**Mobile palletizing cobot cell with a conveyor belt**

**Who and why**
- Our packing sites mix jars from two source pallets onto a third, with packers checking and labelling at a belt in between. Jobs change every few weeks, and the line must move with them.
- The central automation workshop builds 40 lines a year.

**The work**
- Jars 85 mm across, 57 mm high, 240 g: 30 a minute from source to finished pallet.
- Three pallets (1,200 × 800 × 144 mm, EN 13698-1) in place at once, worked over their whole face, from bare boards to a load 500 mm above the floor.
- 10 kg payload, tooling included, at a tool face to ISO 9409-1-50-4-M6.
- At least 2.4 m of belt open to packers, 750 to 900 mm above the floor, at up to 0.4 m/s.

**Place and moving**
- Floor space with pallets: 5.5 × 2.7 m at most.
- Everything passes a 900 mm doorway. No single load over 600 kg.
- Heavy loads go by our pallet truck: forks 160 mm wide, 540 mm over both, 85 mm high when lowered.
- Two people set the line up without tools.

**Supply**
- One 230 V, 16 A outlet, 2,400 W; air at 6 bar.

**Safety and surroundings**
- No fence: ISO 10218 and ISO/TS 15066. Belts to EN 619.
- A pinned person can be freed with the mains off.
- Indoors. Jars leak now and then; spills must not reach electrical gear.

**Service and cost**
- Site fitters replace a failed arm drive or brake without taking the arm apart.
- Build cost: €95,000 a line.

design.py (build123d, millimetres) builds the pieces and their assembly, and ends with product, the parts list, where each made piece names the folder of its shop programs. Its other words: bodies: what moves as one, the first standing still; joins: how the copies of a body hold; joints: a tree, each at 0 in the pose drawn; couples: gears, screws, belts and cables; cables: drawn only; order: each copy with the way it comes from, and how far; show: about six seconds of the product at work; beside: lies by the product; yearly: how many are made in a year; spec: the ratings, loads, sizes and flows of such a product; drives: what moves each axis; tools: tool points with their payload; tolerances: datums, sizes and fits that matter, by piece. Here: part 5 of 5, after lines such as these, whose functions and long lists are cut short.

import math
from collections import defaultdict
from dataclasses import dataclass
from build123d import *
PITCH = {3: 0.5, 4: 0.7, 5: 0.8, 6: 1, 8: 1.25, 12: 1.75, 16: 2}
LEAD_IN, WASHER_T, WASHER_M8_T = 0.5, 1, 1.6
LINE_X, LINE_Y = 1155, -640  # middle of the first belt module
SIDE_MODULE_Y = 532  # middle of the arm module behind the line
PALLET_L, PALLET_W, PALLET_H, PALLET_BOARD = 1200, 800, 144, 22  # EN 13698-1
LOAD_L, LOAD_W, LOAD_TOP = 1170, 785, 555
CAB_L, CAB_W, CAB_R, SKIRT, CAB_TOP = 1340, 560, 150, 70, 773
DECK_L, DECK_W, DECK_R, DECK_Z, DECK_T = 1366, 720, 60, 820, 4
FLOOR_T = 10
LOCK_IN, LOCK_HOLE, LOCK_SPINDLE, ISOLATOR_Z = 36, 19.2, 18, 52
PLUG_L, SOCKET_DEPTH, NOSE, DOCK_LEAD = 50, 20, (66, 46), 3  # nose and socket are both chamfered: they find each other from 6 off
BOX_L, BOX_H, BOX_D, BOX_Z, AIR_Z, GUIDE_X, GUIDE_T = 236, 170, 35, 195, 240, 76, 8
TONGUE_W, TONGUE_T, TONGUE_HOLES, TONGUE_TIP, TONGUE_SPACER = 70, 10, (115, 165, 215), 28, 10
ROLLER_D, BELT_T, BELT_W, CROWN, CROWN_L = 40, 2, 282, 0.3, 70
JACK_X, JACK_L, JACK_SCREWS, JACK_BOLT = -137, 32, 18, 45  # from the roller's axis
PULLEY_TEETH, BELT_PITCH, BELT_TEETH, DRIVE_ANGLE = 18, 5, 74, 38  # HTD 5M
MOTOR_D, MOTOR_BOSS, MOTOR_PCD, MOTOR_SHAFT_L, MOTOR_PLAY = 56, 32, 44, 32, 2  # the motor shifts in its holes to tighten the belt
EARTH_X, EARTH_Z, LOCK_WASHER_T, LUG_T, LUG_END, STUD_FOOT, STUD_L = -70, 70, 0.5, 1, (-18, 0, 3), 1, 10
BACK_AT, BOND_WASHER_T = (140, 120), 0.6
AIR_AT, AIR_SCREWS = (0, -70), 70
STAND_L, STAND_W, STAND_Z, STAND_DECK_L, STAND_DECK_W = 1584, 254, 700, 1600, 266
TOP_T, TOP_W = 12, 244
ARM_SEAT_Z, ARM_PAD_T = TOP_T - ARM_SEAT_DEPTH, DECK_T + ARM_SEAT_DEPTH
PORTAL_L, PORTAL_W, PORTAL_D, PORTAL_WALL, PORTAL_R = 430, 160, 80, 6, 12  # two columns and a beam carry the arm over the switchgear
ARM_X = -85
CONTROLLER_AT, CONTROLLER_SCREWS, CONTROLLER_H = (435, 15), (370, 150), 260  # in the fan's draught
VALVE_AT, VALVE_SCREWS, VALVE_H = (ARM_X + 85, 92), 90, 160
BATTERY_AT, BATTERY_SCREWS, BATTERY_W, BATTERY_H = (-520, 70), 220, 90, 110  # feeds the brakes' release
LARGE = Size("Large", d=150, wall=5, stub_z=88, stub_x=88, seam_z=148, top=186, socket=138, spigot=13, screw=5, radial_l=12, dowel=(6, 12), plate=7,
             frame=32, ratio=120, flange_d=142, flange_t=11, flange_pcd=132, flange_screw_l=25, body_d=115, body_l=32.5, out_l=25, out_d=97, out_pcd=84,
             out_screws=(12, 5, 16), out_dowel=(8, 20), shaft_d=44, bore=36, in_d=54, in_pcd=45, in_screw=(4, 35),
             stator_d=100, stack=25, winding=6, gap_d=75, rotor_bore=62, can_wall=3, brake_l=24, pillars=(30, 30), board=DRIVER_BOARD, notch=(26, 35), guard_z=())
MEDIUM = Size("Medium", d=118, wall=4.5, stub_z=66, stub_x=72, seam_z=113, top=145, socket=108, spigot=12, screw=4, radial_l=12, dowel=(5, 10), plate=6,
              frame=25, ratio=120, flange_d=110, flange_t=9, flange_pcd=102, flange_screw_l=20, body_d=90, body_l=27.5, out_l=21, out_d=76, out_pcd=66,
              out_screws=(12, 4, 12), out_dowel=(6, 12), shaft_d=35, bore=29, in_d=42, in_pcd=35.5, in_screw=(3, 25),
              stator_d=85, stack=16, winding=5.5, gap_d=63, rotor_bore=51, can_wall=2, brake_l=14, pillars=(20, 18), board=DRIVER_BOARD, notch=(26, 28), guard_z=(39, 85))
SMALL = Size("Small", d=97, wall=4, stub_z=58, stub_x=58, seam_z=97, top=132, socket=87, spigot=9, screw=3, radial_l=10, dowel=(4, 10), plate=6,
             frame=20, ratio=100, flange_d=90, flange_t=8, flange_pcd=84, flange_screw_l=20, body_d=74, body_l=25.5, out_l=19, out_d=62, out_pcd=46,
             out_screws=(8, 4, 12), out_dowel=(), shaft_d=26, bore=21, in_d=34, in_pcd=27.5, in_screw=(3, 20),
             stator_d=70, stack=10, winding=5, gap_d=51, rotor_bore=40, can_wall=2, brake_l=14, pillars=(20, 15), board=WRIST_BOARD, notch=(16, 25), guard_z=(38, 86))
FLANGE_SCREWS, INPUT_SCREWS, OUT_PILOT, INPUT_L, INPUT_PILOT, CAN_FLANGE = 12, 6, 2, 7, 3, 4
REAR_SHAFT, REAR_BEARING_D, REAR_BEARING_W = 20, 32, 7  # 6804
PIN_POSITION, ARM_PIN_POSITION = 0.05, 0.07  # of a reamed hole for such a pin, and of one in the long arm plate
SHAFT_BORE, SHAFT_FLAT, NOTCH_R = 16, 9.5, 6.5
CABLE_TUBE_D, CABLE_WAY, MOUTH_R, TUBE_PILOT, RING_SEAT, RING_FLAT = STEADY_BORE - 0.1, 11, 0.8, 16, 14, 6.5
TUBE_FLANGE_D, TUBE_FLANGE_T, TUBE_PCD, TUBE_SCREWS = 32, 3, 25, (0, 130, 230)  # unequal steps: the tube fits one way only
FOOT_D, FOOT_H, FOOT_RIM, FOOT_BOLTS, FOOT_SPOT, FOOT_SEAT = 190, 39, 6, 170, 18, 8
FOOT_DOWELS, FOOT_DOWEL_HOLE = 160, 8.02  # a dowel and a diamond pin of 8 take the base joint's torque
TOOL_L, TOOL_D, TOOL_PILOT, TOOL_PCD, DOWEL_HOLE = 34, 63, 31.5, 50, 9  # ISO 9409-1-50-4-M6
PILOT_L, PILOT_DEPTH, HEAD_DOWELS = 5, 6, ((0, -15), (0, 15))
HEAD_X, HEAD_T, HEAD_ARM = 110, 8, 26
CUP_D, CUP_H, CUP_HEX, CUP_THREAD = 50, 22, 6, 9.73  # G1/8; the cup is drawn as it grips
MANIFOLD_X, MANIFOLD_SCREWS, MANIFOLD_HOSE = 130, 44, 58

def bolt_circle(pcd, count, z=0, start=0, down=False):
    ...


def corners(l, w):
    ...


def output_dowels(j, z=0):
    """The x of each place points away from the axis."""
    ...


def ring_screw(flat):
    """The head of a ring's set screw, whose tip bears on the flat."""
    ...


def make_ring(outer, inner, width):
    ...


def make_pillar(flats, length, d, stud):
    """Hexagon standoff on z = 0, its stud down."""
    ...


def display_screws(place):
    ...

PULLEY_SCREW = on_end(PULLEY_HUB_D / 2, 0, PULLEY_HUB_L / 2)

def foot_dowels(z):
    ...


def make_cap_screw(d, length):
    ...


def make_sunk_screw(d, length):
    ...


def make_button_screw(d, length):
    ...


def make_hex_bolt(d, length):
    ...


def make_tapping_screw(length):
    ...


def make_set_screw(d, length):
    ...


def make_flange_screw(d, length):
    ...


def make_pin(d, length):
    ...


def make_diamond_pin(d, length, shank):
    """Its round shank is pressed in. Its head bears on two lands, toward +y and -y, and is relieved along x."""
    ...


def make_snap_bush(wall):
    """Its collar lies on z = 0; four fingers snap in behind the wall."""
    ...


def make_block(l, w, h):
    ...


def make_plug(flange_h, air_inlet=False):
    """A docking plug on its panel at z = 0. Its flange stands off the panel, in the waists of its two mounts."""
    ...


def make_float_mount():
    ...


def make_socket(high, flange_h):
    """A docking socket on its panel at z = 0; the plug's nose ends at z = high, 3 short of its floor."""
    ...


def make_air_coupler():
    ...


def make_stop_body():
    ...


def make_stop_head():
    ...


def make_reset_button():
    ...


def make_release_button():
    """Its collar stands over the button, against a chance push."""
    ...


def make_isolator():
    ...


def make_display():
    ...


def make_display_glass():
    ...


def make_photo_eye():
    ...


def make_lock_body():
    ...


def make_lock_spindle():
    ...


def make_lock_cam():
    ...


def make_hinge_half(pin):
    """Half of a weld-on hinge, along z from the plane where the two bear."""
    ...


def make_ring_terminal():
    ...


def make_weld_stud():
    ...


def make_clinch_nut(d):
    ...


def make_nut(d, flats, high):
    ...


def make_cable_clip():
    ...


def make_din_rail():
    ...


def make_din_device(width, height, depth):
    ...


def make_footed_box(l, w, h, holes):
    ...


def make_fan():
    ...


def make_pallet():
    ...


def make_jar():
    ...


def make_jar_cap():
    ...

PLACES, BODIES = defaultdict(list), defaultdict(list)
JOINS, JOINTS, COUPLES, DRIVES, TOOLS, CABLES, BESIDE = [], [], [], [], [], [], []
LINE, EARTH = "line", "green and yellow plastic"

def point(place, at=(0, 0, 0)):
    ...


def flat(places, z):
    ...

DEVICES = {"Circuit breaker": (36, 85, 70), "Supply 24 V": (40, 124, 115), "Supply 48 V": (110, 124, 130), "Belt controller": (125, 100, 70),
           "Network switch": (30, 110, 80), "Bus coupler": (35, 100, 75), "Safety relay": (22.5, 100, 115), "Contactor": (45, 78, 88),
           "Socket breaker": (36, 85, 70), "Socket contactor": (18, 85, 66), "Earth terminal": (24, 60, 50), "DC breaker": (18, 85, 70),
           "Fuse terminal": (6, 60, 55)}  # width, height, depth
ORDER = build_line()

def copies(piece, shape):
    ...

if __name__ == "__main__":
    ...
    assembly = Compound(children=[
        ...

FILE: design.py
        *copies("Stand plug", make_plug(60)),  # Stand plug
        *copies("Stand plug mount", make_float_mount()),  # Stand plug mount
        *copies("End socket", make_socket(-SOCKET_DEPTH, 120)),  # End socket
        *copies("Side socket", make_socket(SIDE_MODULE_Y - STAND_L / 2 - PLUG_L - LINE_Y - CAB_W / 2 - BOX_D, 70)),  # Side socket
        *copies("Air coupler", make_air_coupler()),  # Air coupler
        *copies("Stop button body", make_stop_body()),  # Stop button body
        *copies("Stop button head", make_stop_head()),  # Stop button head
        *copies("Reset button", make_reset_button()),  # Reset button
        *copies("Release button", make_release_button()),  # Release button
        *copies("Isolator", make_isolator()),  # Isolator
        *copies("Panel nut M22", make_ring(29, 22, 6)),  # Panel nut M22
        *copies("Display", make_display()),  # Display
        *copies("Display glass", make_display_glass()),  # Display glass
        *copies("Photo-eye", make_photo_eye()),  # Photo-eye
        *copies("LED tape", make_block(1200, 10, 2)),  # LED tape
        *copies("Lock body", make_lock_body()),  # Lock body
        *copies("Lock spindle", make_lock_spindle()),  # Lock spindle
        *copies("Lock cam", make_lock_cam()),  # Lock cam
        *copies("Lock nut M19", make_ring(25, 19, 4)),  # Lock nut M19
        *copies("Hinge pin", make_hinge_half(pin=True)),  # Hinge pin
        *copies("Hinge barrel", make_hinge_half(pin=False)),  # Hinge barrel
        *copies("Ring terminal", make_ring_terminal()),  # Ring terminal
        *copies("Lock washer M4", make_ring(8, 4.3, LOCK_WASHER_T)),  # Lock washer M4
        *copies("Lock washer M5", make_ring(10, 5.3, BOND_WASHER_T)),  # Lock washer M5
        *copies("Earth stud", make_weld_stud()),  # Earth stud
        *copies("Clinch nut M4", make_clinch_nut(4)),  # Clinch nut M4
        *copies("Clinch nut M5", make_clinch_nut(5)),  # Clinch nut M5
        *copies("Washer M5", make_ring(10, 5.3, WASHER_T)),  # Washer M5
        *copies("Air distributor", make_footed_box(AIR_SCREWS - 20, 40, 30, [(-AIR_SCREWS / 2, 0), (AIR_SCREWS / 2, 0)])),  # Air distributor
        *copies("Nut M4", make_nut(4, 7, 3.2)),  # Nut M4
        *copies("Nut M6", make_nut(6, 10, 5.2)),  # Nut M6
        *copies("Bolt M6x45", make_hex_bolt(6, JACK_BOLT)),  # Bolt M6x45
        *copies("Cable clip", make_cable_clip()),  # Cable clip
        *copies("Mounting rail", make_din_rail()),  # Mounting rail
        *copies("Arm controller", make_footed_box(CONTROLLER_SCREWS[0] - 20, 190, CONTROLLER_H, corners(*CONTROLLER_SCREWS))),  # Arm controller
        *copies("Air unit", make_footed_box(VALVE_SCREWS - 20, 60, VALVE_H, [(-VALVE_SCREWS / 2, 0), (VALVE_SCREWS / 2, 0)])),  # Air unit
        *copies("Brake battery", make_footed_box(BATTERY_SCREWS - 20, BATTERY_W, BATTERY_H, [(-BATTERY_SCREWS / 2, 0), (BATTERY_SCREWS / 2, 0)])),  # Brake battery
        *copies("Fan", make_fan()),  # Fan
        *copies("Pallet", make_pallet()),  # Pallet
        *copies("Load", make_block(LOAD_W, LOAD_L, LOAD_TOP - PALLET_H)),  # Load
        *copies("Jar", make_jar()),  # Jar
        *copies("Red jar cap", make_jar_cap()),  # Red jar cap
        *copies("White jar cap", make_jar_cap()),  # White jar cap
        *copies("Cable bush", make_snap_bush(DECK_T)),  # Cable bush
        *copies("Pad bush", make_snap_bush(ARM_PAD_T)),  # Pad bush
        *copies("Column bush", make_snap_bush(PORTAL_WALL)),  # Column bush
        *copies("Dowel 4x10", make_pin(4, 10)),  # Dowel 4x10
        *copies("Dowel 5x10", make_pin(5, 10)),  # Dowel 5x10
        *copies("Dowel 5x16", make_pin(5, 16)),  # Dowel 5x16
        *copies("Dowel 6x12", make_pin(6, 12)),  # Dowel 6x12
        *copies("Dowel 6x32", make_pin(6, 32)),  # Dowel 6x32
        *copies("Dowel 8x20", make_pin(8, 20)),  # Dowel 8x20
        *copies("Diamond pin 5x16", make_diamond_pin(5, 16, HEAD_T)),  # Diamond pin 5x16
        *copies("Diamond pin 6x12", make_diamond_pin(*MEDIUM.out_dowel, MEDIUM.plate)),  # Diamond pin 6x12
        *copies("Diamond pin 8x20", make_diamond_pin(*LARGE.out_dowel, LARGE.plate)),  # Diamond pin 8x20
        *copies("Washer M8", make_ring(16, 8.4, WASHER_M8_T)),  # Washer M8
        *copies("Spacer M8", make_ring(20, 8.4, TONGUE_SPACER)),  # Spacer M8
        *copies("Set screw M4x5", make_set_screw(4, 5)),  # Set screw M4x5
        *copies("Circuit breaker", make_din_device(*DEVICES["Circuit breaker"])),  # Circuit breaker
        *copies("Supply 24 V", make_din_device(*DEVICES["Supply 24 V"])),  # Supply 24 V
        *copies("Supply 48 V", make_din_device(*DEVICES["Supply 48 V"])),  # Supply 48 V
        *copies("Belt controller", make_din_device(*DEVICES["Belt controller"])),  # Belt controller
        *copies("Network switch", make_din_device(*DEVICES["Network switch"])),  # Network switch
        *copies("Bus coupler", make_din_device(*DEVICES["Bus coupler"])),  # Bus coupler
        *copies("Safety relay", make_din_device(*DEVICES["Safety relay"])),  # Safety relay
        *copies("Contactor", make_din_device(*DEVICES["Contactor"])),  # Contactor
        *copies("Socket breaker", make_din_device(*DEVICES["Socket breaker"])),  # Socket breaker
        *copies("Socket contactor", make_din_device(*DEVICES["Socket contactor"])),  # Socket contactor
        *copies("Earth terminal", make_din_device(*DEVICES["Earth terminal"])),  # Earth terminal
        *copies("DC breaker", make_din_device(*DEVICES["DC breaker"])),  # DC breaker
        *copies("Fuse terminal", make_din_device(*DEVICES["Fuse terminal"])),  # Fuse terminal
        *copies("Button screw M4x8", make_button_screw(4, 8)),  # Button screw M4x8
        *copies("Button screw M4x12", make_button_screw(4, 12)),  # Button screw M4x12
        *copies("Button screw M4x16", make_button_screw(4, 16)),  # Button screw M4x16
        *copies("Button screw M5x8", make_button_screw(5, 8)),  # Button screw M5x8
        *copies("Flange screw M4x8", make_flange_screw(4, 8)),  # Flange screw M4x8
        *copies("Screw M3x8", make_cap_screw(3, 8)),  # Screw M3x8
        *copies("Screw M3x16", make_cap_screw(3, 16)),  # Screw M3x16
        *copies("Screw M3x20", make_cap_screw(3, 20)),  # Screw M3x20
        *copies("Screw M3x25", make_cap_screw(3, 25)),  # Screw M3x25
        *copies("Screw M4x12", make_cap_screw(4, 12)),  # Screw M4x12
        *copies("Screw M4x16", make_cap_screw(4, 16)),  # Screw M4x16
        *copies("Screw M4x20", make_cap_screw(4, 20)),  # Screw M4x20
        *copies("Screw M4x35", make_cap_screw(4, 35)),  # Screw M4x35
        *copies("Screw M5x16", make_cap_screw(5, 16)),  # Screw M5x16
        *copies("Screw M5x20", make_cap_screw(5, 20)),  # Screw M5x20
        *copies("Screw M5x25", make_cap_screw(5, 25)),  # Screw M5x25
        *copies("Screw M6x16", make_cap_screw(6, 16)),  # Screw M6x16
        *copies("Screw M6x35", make_cap_screw(6, 35)),  # Screw M6x35
        *copies("Screw M8x12", make_cap_screw(8, 12)),  # Screw M8x12
        *copies("Screw M8x20", make_cap_screw(8, 20)),  # Screw M8x20
        *copies("Screw M8x25", make_cap_screw(8, 25)),  # Screw M8x25
        *copies("Screw M8x30", make_cap_screw(8, 30)),  # Screw M8x30
        *copies("Standoff M3x15", make_pillar(5.5, 15, 3, 6)),  # Standoff M3x15
        *copies("Standoff M3x18", make_pillar(5.5, 18, 3, 6)),  # Standoff M3x18
        *copies("Standoff M3x20", make_pillar(5.5, 20, 3, 6)),  # Standoff M3x20
        *copies("Standoff M3x30", make_pillar(5.5, 30, 3, 6)),  # Standoff M3x30
        *copies("Standoff M5x36", make_pillar(8, 36, 5, 10)),  # Standoff M5x36
        *copies("Sunk screw M3x10", make_sunk_screw(3, 10)),  # Sunk screw M3x10
        *copies("Sunk screw M4x12", make_sunk_screw(4, 12)),  # Sunk screw M4x12
        *copies("Sunk screw M5x12", make_sunk_screw(5, 12)),  # Sunk screw M5x12
        *copies("Tapping screw 3.9x16", make_tapping_screw(16)),  # Tapping screw 3.9x16
    ])


def made(material, finish, **words):
    return {"material": material, "finish": finish, **words}


def bought(name, material, finish, grams, *threads, **words):
    return {"bought": name, "material": material, "finish": finish, "grams": grams, **({"threads": [t for group in threads for t in group]} if threads else {}), **words}


def thread(d, places, length, male=False, pitch=None):
    """Threads that run from each place along its z."""
    return [{"male": male, "d": d, "pitch": pitch or PITCH[d], "from": point(p), "to": point(p, (0, 0, length))} for p in places]


def standard(piece):
    kinds = {"Screw": "ISO4762", "Sunk screw": "ISO10642", "Button screw": "ISO7380", "Set screw": "ISO4026", "Bolt": "ISO4017", "Tapping screw": "TAPPING",
             "Dowel": "ISO2338", "Washer": "ISO7089", "Nut": "ISO4032", "Clinch nut": "CLINCH"}
    kind, _, size = piece.rpartition(" ")
    return {"bought": f"{kinds[kind]} {size}"} if kind in kinds else None


SILVER, GUARD_GREY, WHITE, DECK_GREY, LIME = "#c9c9cf paint", "#b4b1b8 paint", "#f3f1f4 paint", "#b2b7c4 paint", "#d6f05c plastic"
ALUMINIUM, SHEET_ALUMINIUM, CASTING, STEEL, SHEET = "aluminium 6061-T6", "aluminium 5052-H32", "aluminium A356", "mild steel S235", "steel DC01"
HERE = [Location()]

MADE = {
    **dict.fromkeys(("Driver board", "Wrist board"), made("FR4", "green plastic")),
    "Elbow bend": made(CASTING, SILVER),
    **dict.fromkeys(("Foot", "Arm cone", "Upper arm tube", "Forearm tube", "Tool flange", "Head adapter", "Drive block", "Bearing block"), made(ALUMINIUM, "aluminium")),
    "Elbow guard": made("PA12", SILVER),
    **dict.fromkeys(("Left wrist guard", "Right wrist guard"), made("PA12", GUARD_GREY)),
    **dict.fromkeys(("Upper hose clamp", "Forearm hose clamp"), made("PA12", "#aaaab0 plastic")),
    **dict.fromkeys(("Hose bracket", "Hose foot"), made("PA12", "black plastic")),
    **dict.fromkeys(("Head plate", "Guard band"), made(SHEET_ALUMINIUM, "aluminium")),
    **dict.fromkeys(("Floor plate", "Post", "Cross rail", "Long rail", "Plinth", "Ballast", "Column", "Beam", "Stand post", "Panel post", "Arm plate", "Pallet stop"), made(STEEL, DECK_GREY)),
    **dict.fromkeys(("Tongue", "Tongue fork", "Jack block", "Dock guide"), made(STEEL, "zinc steel")),
    **dict.fromkeys(("Front panel", "Rear panel", "End shell", "Plug cowl", "Small door", "Large door", "Small door stop", "Large door stop", "Mullion", "Dock box", "Left side", "Right side", "Service panel", "Far end", "Dock end"), made(SHEET, WHITE)),
    **dict.fromkeys(("Deck plate", "Deck tray", "Transfer plate", "Stand deck"), made(SHEET_ALUMINIUM, DECK_GREY)),
    **dict.fromkeys(("Light strip", "Stand strip"), made("acrylic", LIME)),
    **dict.fromkeys(("Belt bed", "Arm pad", "Nose plate", "Drip tray"), made("stainless steel 304", "stainless steel")),
    **dict.fromkeys(("Drive roller", "Tail roller"), made("steel C45", "blackened steel")),
    "Backplate": made("galvanised steel DX51D", "zinc steel"),
}
BOUGHT = {}
UNITS = (  # grams and ratings of the reducer, the motor and the brake
    (LARGE, (2900, 900, 400), "178 N m at 2000 rpm, 281 average, 459 peak", (790, 280), "4 N m at 26 A, 11 peak, 2400 rpm", 260, "permanent-magnet brake 52 x 24, 5 N m"),
    (MEDIUM, (1350, 420, 190), "87 N m at 2000 rpm, 140 average, 217 peak", (395, 143), "1.7 N m at 16.7 A, 4.8 peak, 3600 rpm", 150, "permanent-magnet brake 52 x 14, 2.4 N m"),
    (SMALL, (880, 276, 120), "52 N m at 2000 rpm, 64 average, 107 peak", (191, 71), "0.75 N m at 7.2 A, 2.1 peak, 3500 rpm", 140, "spring-applied brake 52 x 14, 0.8 N m"),
)
for j, reducer_grams, reducer_rating, motor_grams, motor_rating, brake_grams, brake_rating in UNITS:
    MADE |= {f"{j.name} housing": made(CASTING, SILVER), f"{j.name} cap": made("ABS", SILVER), f"{j.name} cap gasket": made("foam", "#8c8c92 rubber"),
             f"{j.name} rotor shaft": made("steel C45", "blackened steel"),
             **{f"{j.name} {piece}": made(ALUMINIUM, "aluminium") for piece in ("output flange", "motor can", "cable tube")}}
    reducer = f"strain wave reducer, high-torque hollow unit SHG-{j.frame}-{j.ratio}-2UH with crossed roller bearing, {j.ratio} to 1, {reducer_rating}, flange {j.flange_d}, bore {j.bore}"
    reducer += ", output with two dowel holes" * bool(j.out_dowel)
    motor = f"frameless torque motor {j.stator_d} x {j.stack}, bore {j.rotor_bore}, 48 V, {motor_rating}"
    brake = f"{brake_rating}, closed without power, 48 V 10 W, bore {REAR_SHAFT} with a flat"
    BOUGHT |= {
        f"{j.name} reducer housing": bought(reducer, "alloy steel", "grey steel", reducer_grams[0]),
        f"{j.name} reducer output": bought(reducer, "bearing steel", "bright steel", reducer_grams[1],
                                           thread(j.out_screws[1], bolt_circle(j.out_pcd, j.out_screws[0], j.plate), j.out_screws[2] - j.plate + 1.5)),
        f"{j.name} reducer input": bought(reducer, "alloy steel", "bright steel", reducer_grams[2], thread(j.in_screw[0], bolt_circle(j.in_pcd, INPUT_SCREWS, j.input_end), -6)),
        f"{j.name} stator": bought(motor, "laminated silicon steel, copper", "copper", motor_grams[0]),
        f"{j.name} rotor": bought(motor, "steel ring with neodymium magnets", "nickel", motor_grams[1]),
        f"{j.name} dust seal": bought(f"dust seal ring {j.socket} x {j.flange_d} x 4", "rubber NBR", "black rubber", 4),
        f"{j.name} brake body": bought(brake, "steel", "blackened steel", brake_grams),
        f"{j.name} brake disc": bought(brake, "steel", "steel", 35),
    }
for d, length, stud in ((3, 15, 6), (3, 18, 6), (3, 20, 6), (3, 30, 6), (5, 36, 10)):
    BOUGHT[f"Standoff M{d}x{length}"] = bought(f"hexagon standoff M{d} x {length}, male and female", "steel", "zinc steel", round(d * d * length / 45),
                                               thread(d, HERE, -stud, True), thread(d, [Pos(0, 0, length)], -2.5 * d))
for d, length, shank in ((5, 16, HEAD_T), (*MEDIUM.out_dowel, MEDIUM.plate), (*LARGE.out_dowel, LARGE.plate)):
    BOUGHT[f"Diamond pin {d}x{length}"] = bought(f"diamond locating pin, hardened and ground, shank {d} m6 x {shank}, head {d} f7 x {length - shank}", "bearing steel", "bright steel",
                                                 round(d * d * length / 200, 1))
STOP, CUP, CASTOR = "emergency stop button 22 mm, twist release, 2 NC", "bellows suction cup 50 mm, 1.5 folds, on a bulkhead stem G1/8 x 15, 66 N", "levelling swivel castor, top plate 77 x 67, wheel 50 x 25, foot with 12 of travel, 125 kg"
GEAR_MOTOR, LOCK, HINGE = "planetary gear motor 56 mm, 24 V 2.2 A, 230 rpm, 1.6 N m", "quarter-turn lock 19 mm, slotted insert", "weld-on hinge 8 x 50"
DOCK_LOCK = "solenoid lock pin M16, 24 V 10 W, stroke 25, closed without power, with position switch"
STAND_PLUG = "docking connector, mains plug, 230 V 16 A, network, stop circuit, air, floating 4 each way on sleeved rubber mounts"
DOCK_PLUG = f"{STAND_PLUG}, long flange with air inlet"
NONIUS = "magnetic nonius encoder ring 34, 32 and 31 pole pairs, on a steel hub tapped M3"
DISPLAY, JAR = "touch display 4.3 inch, 24 V, tapped M3 from behind", "filled jar 85 x 57 with screw cap"
BOUGHT |= {
    **dict.fromkeys(("Rotor bearing outer ring", "Rotor bearing inner ring"), {"bought": "BEARING 6804"}),
    **dict.fromkeys(("Roller bearing outer ring", "Roller bearing inner ring"), {"bought": "BEARING 6001"}),
    "Steady bush": bought("plain bush ISO 3547, 15 x 17 x 10, PTFE lined", "phosphor bronze", "bronze", 3),
    "Motor encoder ring": bought(f"{NONIUS}, bore 20", "steel", "blackened steel", 20, thread(3, [ring_screw(SHAFT_FLAT)], -2.5)),
    "Output encoder ring": bought(f"{NONIUS}, bore 14", "steel", "blackened steel", 16, thread(3, [ring_screw(RING_FLAT)], -2.5)),
    "Wave washer": bought("wave washer for a 32 mm bearing bore, 31.5 x 26.5 x 0.3, free height 3, 50 N at 1.5", "spring steel", "blackened steel", 0.5, flexible=True),
    "Supply plug": bought("flat plug 6.3 (IEC 61210), 25 A: angled board tab with the lead's sleeved locking receptacle", "brass", "red plastic", 2),
    "Return plug": bought("flat plug 6.3 (IEC 61210), 25 A: angled board receptacle with the lead's sleeved tab", "brass", "black plastic", 2),
    "Bus plug": bought("CLIK-Mate 1.5 socket, 4 poles, upright, with its latching plug 7 x 5, 100 V 3 A", "brass", "white plastic", 1),
    "Release plug": bought("JST GH header, 3 poles, upright, with its latching housing 5 x 4.3, 50 V 1 A", "brass", "white plastic", 0.4),
    "Brake plug": bought("JST GH header, 2 poles, upright, with its latching housing, 50 V 1 A", "brass", "white plastic", 0.3),
    "Motor plug MR60": bought("keyed plug pair MR60, 3 poles, 30 A, 60 A peak", "brass", "yellow plastic", 9),
    "Motor plug MR30": bought("keyed plug pair MR30, 3 poles, 15 A, 30 A peak", "brass", "yellow plastic", 3),
    "Plug clip MR60": bought("self-adhesive clip for a flat plug 22 wide", "PA6", "black plastic", 1),
    "Plug clip MR30": bought("self-adhesive clip for a flat plug 12 wide", "PA6", "black plastic", 0.5),
    "Guard sleeve": bought("flanged compression limiter for M4, knurled, 6 x 8, flange 10", "steel", "zinc steel", 1.3),
    "Hose gland": bought("flanged conduit gland with locking ring for corrugated hose of 26", "aluminium", "aluminium", 55),
    "Side outlet": bought("cable gland M12 x 1.5 with a long neck, bend sleeve and sealing pin", "PA6", "black plastic", 14, thread(12, HERE, -8, True, 1.5)),
    "Drain": bought("drain fitting M22 with sealing face and a nipple for 12 mm hose", "PP", "grey plastic", 8, thread(22, HERE, -14, True, 1.5)),
    "Release button": bought("push button 22 mm with guard collar, hold to run, 48 V 1 A, 1 NO", "PA6", "#f0c020 plastic", 28, thread(22, HERE, -14, True, 1.5)),
    "Brake battery": bought("buffer battery module, sealed lead 1.2 Ah, with its charger, a regulated 48 V output and a 1 A fuse", "steel", "#505860 paint", 3000),
    "Tool changer": bought("manual tool changer ISO 9409-1-50-4-M6", "aluminium", "#1f5fa8 paint", 420, thread(6, bolt_circle(TOOL_PCD, 4), 14)),
    "Cup fitting": bought(CUP, "brass", "brass", 20, thread(CUP_THREAD, [Pos(0, 0, HEAD_T - 2)], 9, True, 0.907)),
    "Suction cup": bought(CUP, "silicone", "#eeeaea rubber", 12),
    "Ejector": bought("vacuum ejector G1/8 with silencer and vacuum switch, 6 bar", "aluminium", "#d9bf2a paint", 55, thread(CUP_THREAD, HERE, 9, pitch=0.907)),
    "Manifold": bought("air and signal distributor, 4 ports, with conduit gland", "PA6", "#4a4668 plastic", 150, thread(5, flat([(-MANIFOLD_SCREWS / 2, 0), (MANIFOLD_SCREWS / 2, 0)], 0), 12)),
    "Belt": bought(f"conveyor belt, polyurethane on fabric, {BELT_W} wide, endless", "TPU", "#e4e0e6 rubber", 1700, flexible=True),
    "Pulley": bought("timing pulley HTD 5M, 18 teeth, 9 mm belt, bore 12", "aluminium", "aluminium", 25, thread(4, [PULLEY_SCREW], -4)),
    "Toothed belt": bought("timing belt HTD 5M, 9 wide, 370 long, 74 teeth", "rubber", "black rubber", 12, flexible=True),
    "Gear motor": bought(GEAR_MOTOR, "steel", "grey zinc steel", 1550, thread(5, bolt_circle(MOTOR_PCD, 4, 0, DRIVE_ANGLE), -10)),

    "Gear motor shaft": bought(GEAR_MOTOR, "steel C45", "steel", 50),
    "Castor plate": bought(CASTOR, "zinc steel", "zinc steel", 153),
    "Castor fork": bought(CASTOR, "zinc steel", "#e4e4e6 paint", 330),
    "Castor foot": bought(CASTOR, "zinc steel", "blackened steel", 150),
    "Castor wheel": bought(CASTOR, "rubber", "#e8e8e8 plastic", 45),
    "Levelling castor": bought("levelling castor, stem M12, 250 kg", "aluminium", "#e4e4e6 paint", 650, thread(12, HERE, 20, True)),
    "Lock solenoid": bought(DOCK_LOCK, "steel", "black plastic", 290, thread(16, HERE, -FLOOR_T, True)),
    "Lock pin": bought(DOCK_LOCK, "steel", "bright steel", 30),
    "Dock plug": bought(DOCK_PLUG, "PA6", "black plastic", 300),
    "Stand plug": bought(STAND_PLUG, "PA6", "black plastic", 260),
    "Dock plug mount": bought(DOCK_PLUG, "rubber", "black rubber", 8),
    "Stand plug mount": bought(STAND_PLUG, "rubber", "black rubber", 8),
    "Spacer M8": bought("spacer 20 x 8.4 x 10", "steel", "zinc steel", 20),
    "End socket": bought("docking connector, sunk socket, 230 V 16 A, network, stop circuit, air", "PA6", "black plastic", 260),
    "Side socket": bought("docking connector, raised socket, 230 V 16 A, network, stop circuit, air", "aluminium", "#77747a paint", 300),
    "Air coupler": bought("twin air coupler block, self-sealing, 6 bar", "PA6", "black plastic", 140),
    "Stop button body": bought(STOP, "PA6", "#f0c020 plastic", 35, thread(22, HERE, -14, True, 1.5)),
    "Stop button head": bought(STOP, "PA6", "#d8201c plastic", 12),
    "Reset button": bought("push button 22 mm, 24 V, 1 NO", "PA6", "black plastic", 25, thread(22, HERE, -14, True, 1.5)),
    "Isolator": bought("main switch 230 V 25 A, 2 poles, 22 mm panel mount", "PA6", "#20262e plastic", 160, thread(22, HERE, -14, True, 1.5)),
    "Panel nut M22": bought("fixing ring M22 x 1.5", "PA6", "grey plastic", 3, thread(22, HERE, 6, pitch=1.5)),
    "Display": bought(DISPLAY, "aluminium", "#262a32 paint", 180, thread(3, display_screws(Location()), 5)),
    "Display glass": bought(DISPLAY, "glass", "#b4dcf6 plastic", 15),
    "Photo-eye": bought("photo-eye 24 V, diffuse", "PC", "black plastic", 25),
    "LED tape": bought("LED tape 24 V 12 W, self-adhesive, 1200 long", "PC", "white plastic", 30),
    "Lock body": bought(LOCK, "zinc", "#d2d0d4 paint", 40, thread(19, HERE, -14, True, 1)),
    "Lock spindle": bought(LOCK, "zinc", "chrome", 12, thread(4, [Pos(0, 0, 0.2 - LOCK_SPINDLE)], 9.8)),
    "Lock cam": bought("cranked cam for quarter-turn locks, square 7", "steel", "zinc steel", 20),
    "Lock nut M19": bought("lock nut M19 x 1", "steel", "zinc steel", 6, thread(19, HERE, 4, pitch=1)),
    "Hinge pin": bought(HINGE, STEEL, WHITE, 12),
    "Hinge barrel": bought(HINGE, STEEL, WHITE, 9),
    "Ring terminal": bought("ring terminal M4 for the earth wires", "copper", "tin", 2),
    "Lock washer M4": bought("serrated lock washer DIN 6798 A, M4", "spring steel", "zinc steel", 0.2),
    "Lock washer M5": bought("serrated lock washer DIN 6798 A, M5", "spring steel", "zinc steel", 0.3),
    "Earth stud": bought("weld stud ISO 13918, M4 x 10", STEEL, "copper", 1, thread(4, [Pos(0, 0, STUD_FOOT)], STUD_L - STUD_FOOT, True)),
    "Cable clip": bought("self-adhesive cable clamp for two cables of 8 mm", "PA6", "black plastic", 6),
    "Mounting rail": bought("mounting rail EN 60715, 35 x 7.5", "steel", "zinc steel", 140),
    "Circuit breaker": bought("circuit breaker with 30 mA residual current trip, 230 V 10 A, 2 poles, lockable, rail clip", "PA6", "#d8d8d4 plastic", 230),
    "Socket breaker": bought("circuit breaker with 30 mA residual current trip, 230 V 16 A, 2 poles, rail clip", "PA6", "#d8d8d4 plastic", 230),
    "Socket contactor": bought("installation contactor 230 V 25 A, 2 poles, coil 24 V, rail clip", "PA6", "#d8d8d4 plastic", 140),
    "Earth terminal": bought("earth terminal block, 8 ways, with a foot that bonds to the rail, rail clip", "PA6", "#7ab82c plastic", 60),
    "DC breaker": bought("circuit breaker 60 V DC 20 A, curve C, rail clip", "PA6", "#d8d8d4 plastic", 120),
    "Fuse terminal": bought("two-level fuse terminal with a 5 x 20 fuse, 2 A slow, over a through terminal for the return, rail clip", "PA6", "#505860 plastic", 20),
    "Supply 24 V": bought("power supply 230 V to 24 V 10 A, rail clip", "aluminium", "aluminium", 620),
    "Supply 48 V": bought("power supply 230 V to 48 V 20 A, 30 A peak, rail clip", "aluminium", "aluminium", 1900),
    "Belt controller": bought("safety controller 24 V with 5 A motor output and LED outputs, rail clip", "PC", "#505860 plastic", 420),
    "Network switch": bought("network switch 24 V, 5 ports, rail clip", "PC", "#505860 plastic", 250),
    "Bus coupler": bought("field bus coupler 24 V with 8 inputs and 8 outputs, rail clip", "PC", "#505860 plastic", 180),
    "Air distributor": bought("air distributor, 6 push-in ports of 8 mm, 6 bar", "aluminium", "aluminium", 130),
    "Safety relay": bought("safety relay 24 V, two channels, two contacts instant and two delayed by 0.5 s, rail clip", "PA6", "#f0c020 plastic", 300),
    "Contactor": bought("contactor 48 V DC 32 A, 3 poles and mirror contact, coil 24 V, rail clip", "PA6", "#505860 plastic", 480),
    "Arm controller": bought("robot controller 24 V 60 W with field bus, two-channel safety board (PL d) and 48 V brake chopper", "steel", "#505860 paint", 6500),
    "Air unit": bought("air filter, regulator and bistable 3/2 solenoid valve 24 V, 6 bar", "aluminium", "#8a8f96 paint", 750),
    "Fan": bought("axial fan 120 x 120 x 25, 24 V 4 W, 135 m3/h", "PBT-GF30", "black plastic", 160),
    "Flange screw M4x8": bought("large-head screw M4 x 8", "steel", "zinc steel", 2, thread(4, HERE, -8, True)),
    "Clinch nut M5": bought("hardened self-clinching nut M5 for stainless sheet, type SP", "hardened stainless steel 17-4PH", "stainless steel", 0.7, thread(5, [Pos(0, 0, 2)], -2.9)),
    "Cable bush": bought("snap bush (grommet) for a 25 mm hole in a 4 mm wall", "PA6", "black plastic", 1),
    "Pad bush": bought("snap bush (grommet) for a 25 mm hole in a 5 mm wall", "PA6", "black plastic", 1),
    "Column bush": bought("snap bush (grommet) for a 25 mm hole in a 6 mm wall", "PA6", "black plastic", 1),
    "Pallet": bought("EUR pallet 1200 x 800", "pine", "#e9d3bd paint", 22000, prop=True),
    "Load": bought("stack of cartons", "card", "#dcdae0 paint", 40000, prop=True),
    "Jar": bought(JAR, "PP", "#e9e7ec plastic", 225, prop=True),
    "Red jar cap": bought(JAR, "PP", "#d2221a plastic", 15, prop=True),
    "White jar cap": bought(JAR, "PP", "#fbfafc plastic", 15, prop=True),
}

AXES = ("base", "shoulder", "elbow", "wrist 1", "wrist 2", "wrist 3")
CYCLE = [  # the two arms' angles, the belt motors' turn, seconds
    ((-8, -27, -16, 43, 0, -10), (5, -3, -54, 57, 0, 11), 360, 1.1),  # down to the belt
    ((-7, -10, 0, 10, 20, 0), (3, 10, -25, 15, -20, 0), 720, 0.8),  # up, and tilt
    ((83, 13, -46, 33, 0, -9), (-129, 20, -53, 33, 0, -33), 1440, 1.5),  # over the pallet
    ((83, -19, -67, 86, 0, -9), (-129, -16, -76, 92, 0, -33), 1800, 0.8),  # down to the stack
    ((83, 13, -46, 33, 0, -9), (-129, 20, -53, 33, 0, -33), 2160, 0.7),
    ((0, 0, 0, 0, 0, 0), (0, 0, 0, 0, 0, 0), 2880, 1.5),
]


def pose(arm, angles):
    return {f"{arm} {axis}": angle for axis, angle in zip(AXES, angles)}


def pin_holes(datums, places, d, position=PIN_POSITION):
    """Holes that are reamed in a bushed jig, which locates on the datums."""
    return {"general": "ISO 2768-mK", "datums": datums, "features": [{"at": point(place), "d": d, "size": "H7", "position": position} for place in places]}


product = {
    "name": "Mobile pick-and-place and palletizing line",
    "yearly": 40,
    "pieces": {piece: {"folder": piece.lower().replace(" ", "_"), **MADE[piece]} if piece in MADE else BOUGHT.get(piece) or standard(piece) for piece in PLACES},
    "bodies": {LINE: [], **{body: names for body, names in BODIES.items() if body != LINE}},
    "joins": JOINS,
    # Buttons, isolators, fans and levelling feet move as sold; each is drawn as it stands at work, without a joint
    "joints": JOINTS,
    "couples": COUPLES,
    "drives": DRIVES,
    "tools": TOOLS,
    # Supply: 230 V 16 A, network, the two-channel stop circuit and 6 bar of air enter by the dock plug at the line's free end, and pass from module
    #   to module through the docking connectors. Mains cables have three cores; the network cable also carries the stop circuit's four, which
    #   branch off to the safety controller beside the switch. A cable is drawn as one strand, and its terminals as one point
    # Earth: from each module's plug to a stud on the backplate, which is screwed to the frame, and on to the rail. Both doors, both side panels' dock boxes, both
    # Belt module: dock plug, isolator; after it a 10 A breaker for the supply 24 V 10 A, and a 16 A breaker for the three sockets, each through a
    #   contactor of its own; both breakers trip at 30 mA. The belt controller closes a contactor only while that socket's stop circuit is bridged by a
    #; its outputs feed two displays, two LED tapes and three lock solenoids. Air goes from the plug to a
    # Arm module: stand plug, 10 A breaker, supply 24 V 10 A (bus coupler, safety relay and arm controller on 1.5 mm2; the fan, 0.2 A, and the LED tapes,
    #   1 A, each behind a 2 A fuse) and supply 48 V 20 A, 30 A peak. Three 48 V lines pass both contactors: the motors' rail, behind a 20 A breaker, and
    #   the brakes' and the gates' lines, behind a 2 A fuse. The bus coupler feeds the display and the air valve, and reads the vacuum switches.
    # Stop, category 1: the stop button, the line's stop circuit and the controller's safety board each drop the safety relay. Its instant contacts tell
    #   the controller, which ramps the arm down under power (0.25 s from full speed), and the boards close the brakes while the motors still hold. Its
    #   delayed contacts open both contactors after 0.5 s, whatever the controller does; only the reset button closes them again. Each brake's coil decays
    #   against a 33 V clamp, also when the mains fail.
    # Release: the 48 V supply charges the brake battery through a 2 A fuse. The battery feeds three hold-to-run buttons on the far end, and each button one
    #   core to the board of base, shoulder or elbow. That core feeds the coil (0.21 A) and turns on a switch of its own to the return, which is never cut:
    #   it needs no mains, contactor or processor. The wrists' brakes slip by hand at 80 N m, under their reducers' 107.
    # Arm: two cores of 2.5 mm2 (rail and return) and a bundle of four (CAN pair, brakes' line, gates' line) run from the controller through the axis
    #   of every joint, from board to board. Each length is made and tested with its plugs on; the cores' are single, for 25 A, and of opposite gender, so
    #   that they can't be swapped. The rail carries power, not phase current: the controller holds it to 700 W (14.6 A).
    #   Each board drives its motor (three leads; 30 A peak at base and shoulder and 23 at the elbow, on plugs for 60; 7.2 at the wrists, on plugs for
    #   30) and its brake (two leads), and reads both encoder rings, which are absolute over one turn; it stores the count of turns as the brake closes.
    #   A second processor on each board reads the output's ring and the phase currents for itself, has its own switches in the brake's and the gates'
    #   Air and the vacuum switches' signals reach the head through the outside hose. The valve is bistable: a stop drops no jar.
    "cables": CABLES,
    "order": ORDER,  # every screw in the arms and the conveyor is set with threadlocker
    "beside": BESIDE,
    "tolerances": {
        **{f"{j.name} output flange": pin_holes([[0, TUBE_FLANGE_D / 2, j.plate], [0, j.out_d / 2, j.plate + OUT_PILOT / 2]], output_dowels(j, j.plate / 2), j.out_dowel[0]) for j in (LARGE, MEDIUM)},
        "Head plate": pin_holes([[0, 0, 0]], flat(HEAD_DOWELS, -HEAD_T / 2), 5),
        "Arm plate": pin_holes([[ARM_X, FOOT_DOWELS / 2, ARM_SEAT_Z]], foot_dowels(TOP_T - DOWEL_HOLE / 2), 8, ARM_PIN_POSITION),
        "Foot": pin_holes([[0, FOOT_DOWELS / 2, 0], [0, FOOT_D / 2, FOOT_RIM / 2]], bolt_circle(FOOT_DOWELS, 2, DOWEL_HOLE / 2), FOOT_DOWEL_HOLE),
    },
    "spec": {"grams": 1300000, "volts": 230, "watts": 2400, "mates": [["Tool flange-1", "PCD 50"], ["Tool flange-2", "PCD 50"]]},
    "show": [{"move": {**pose("side", side), **pose("end", end), "first belt": turned, "second belt": turned}, "seconds": seconds} for side, end, turned, seconds in CYCLE],
}
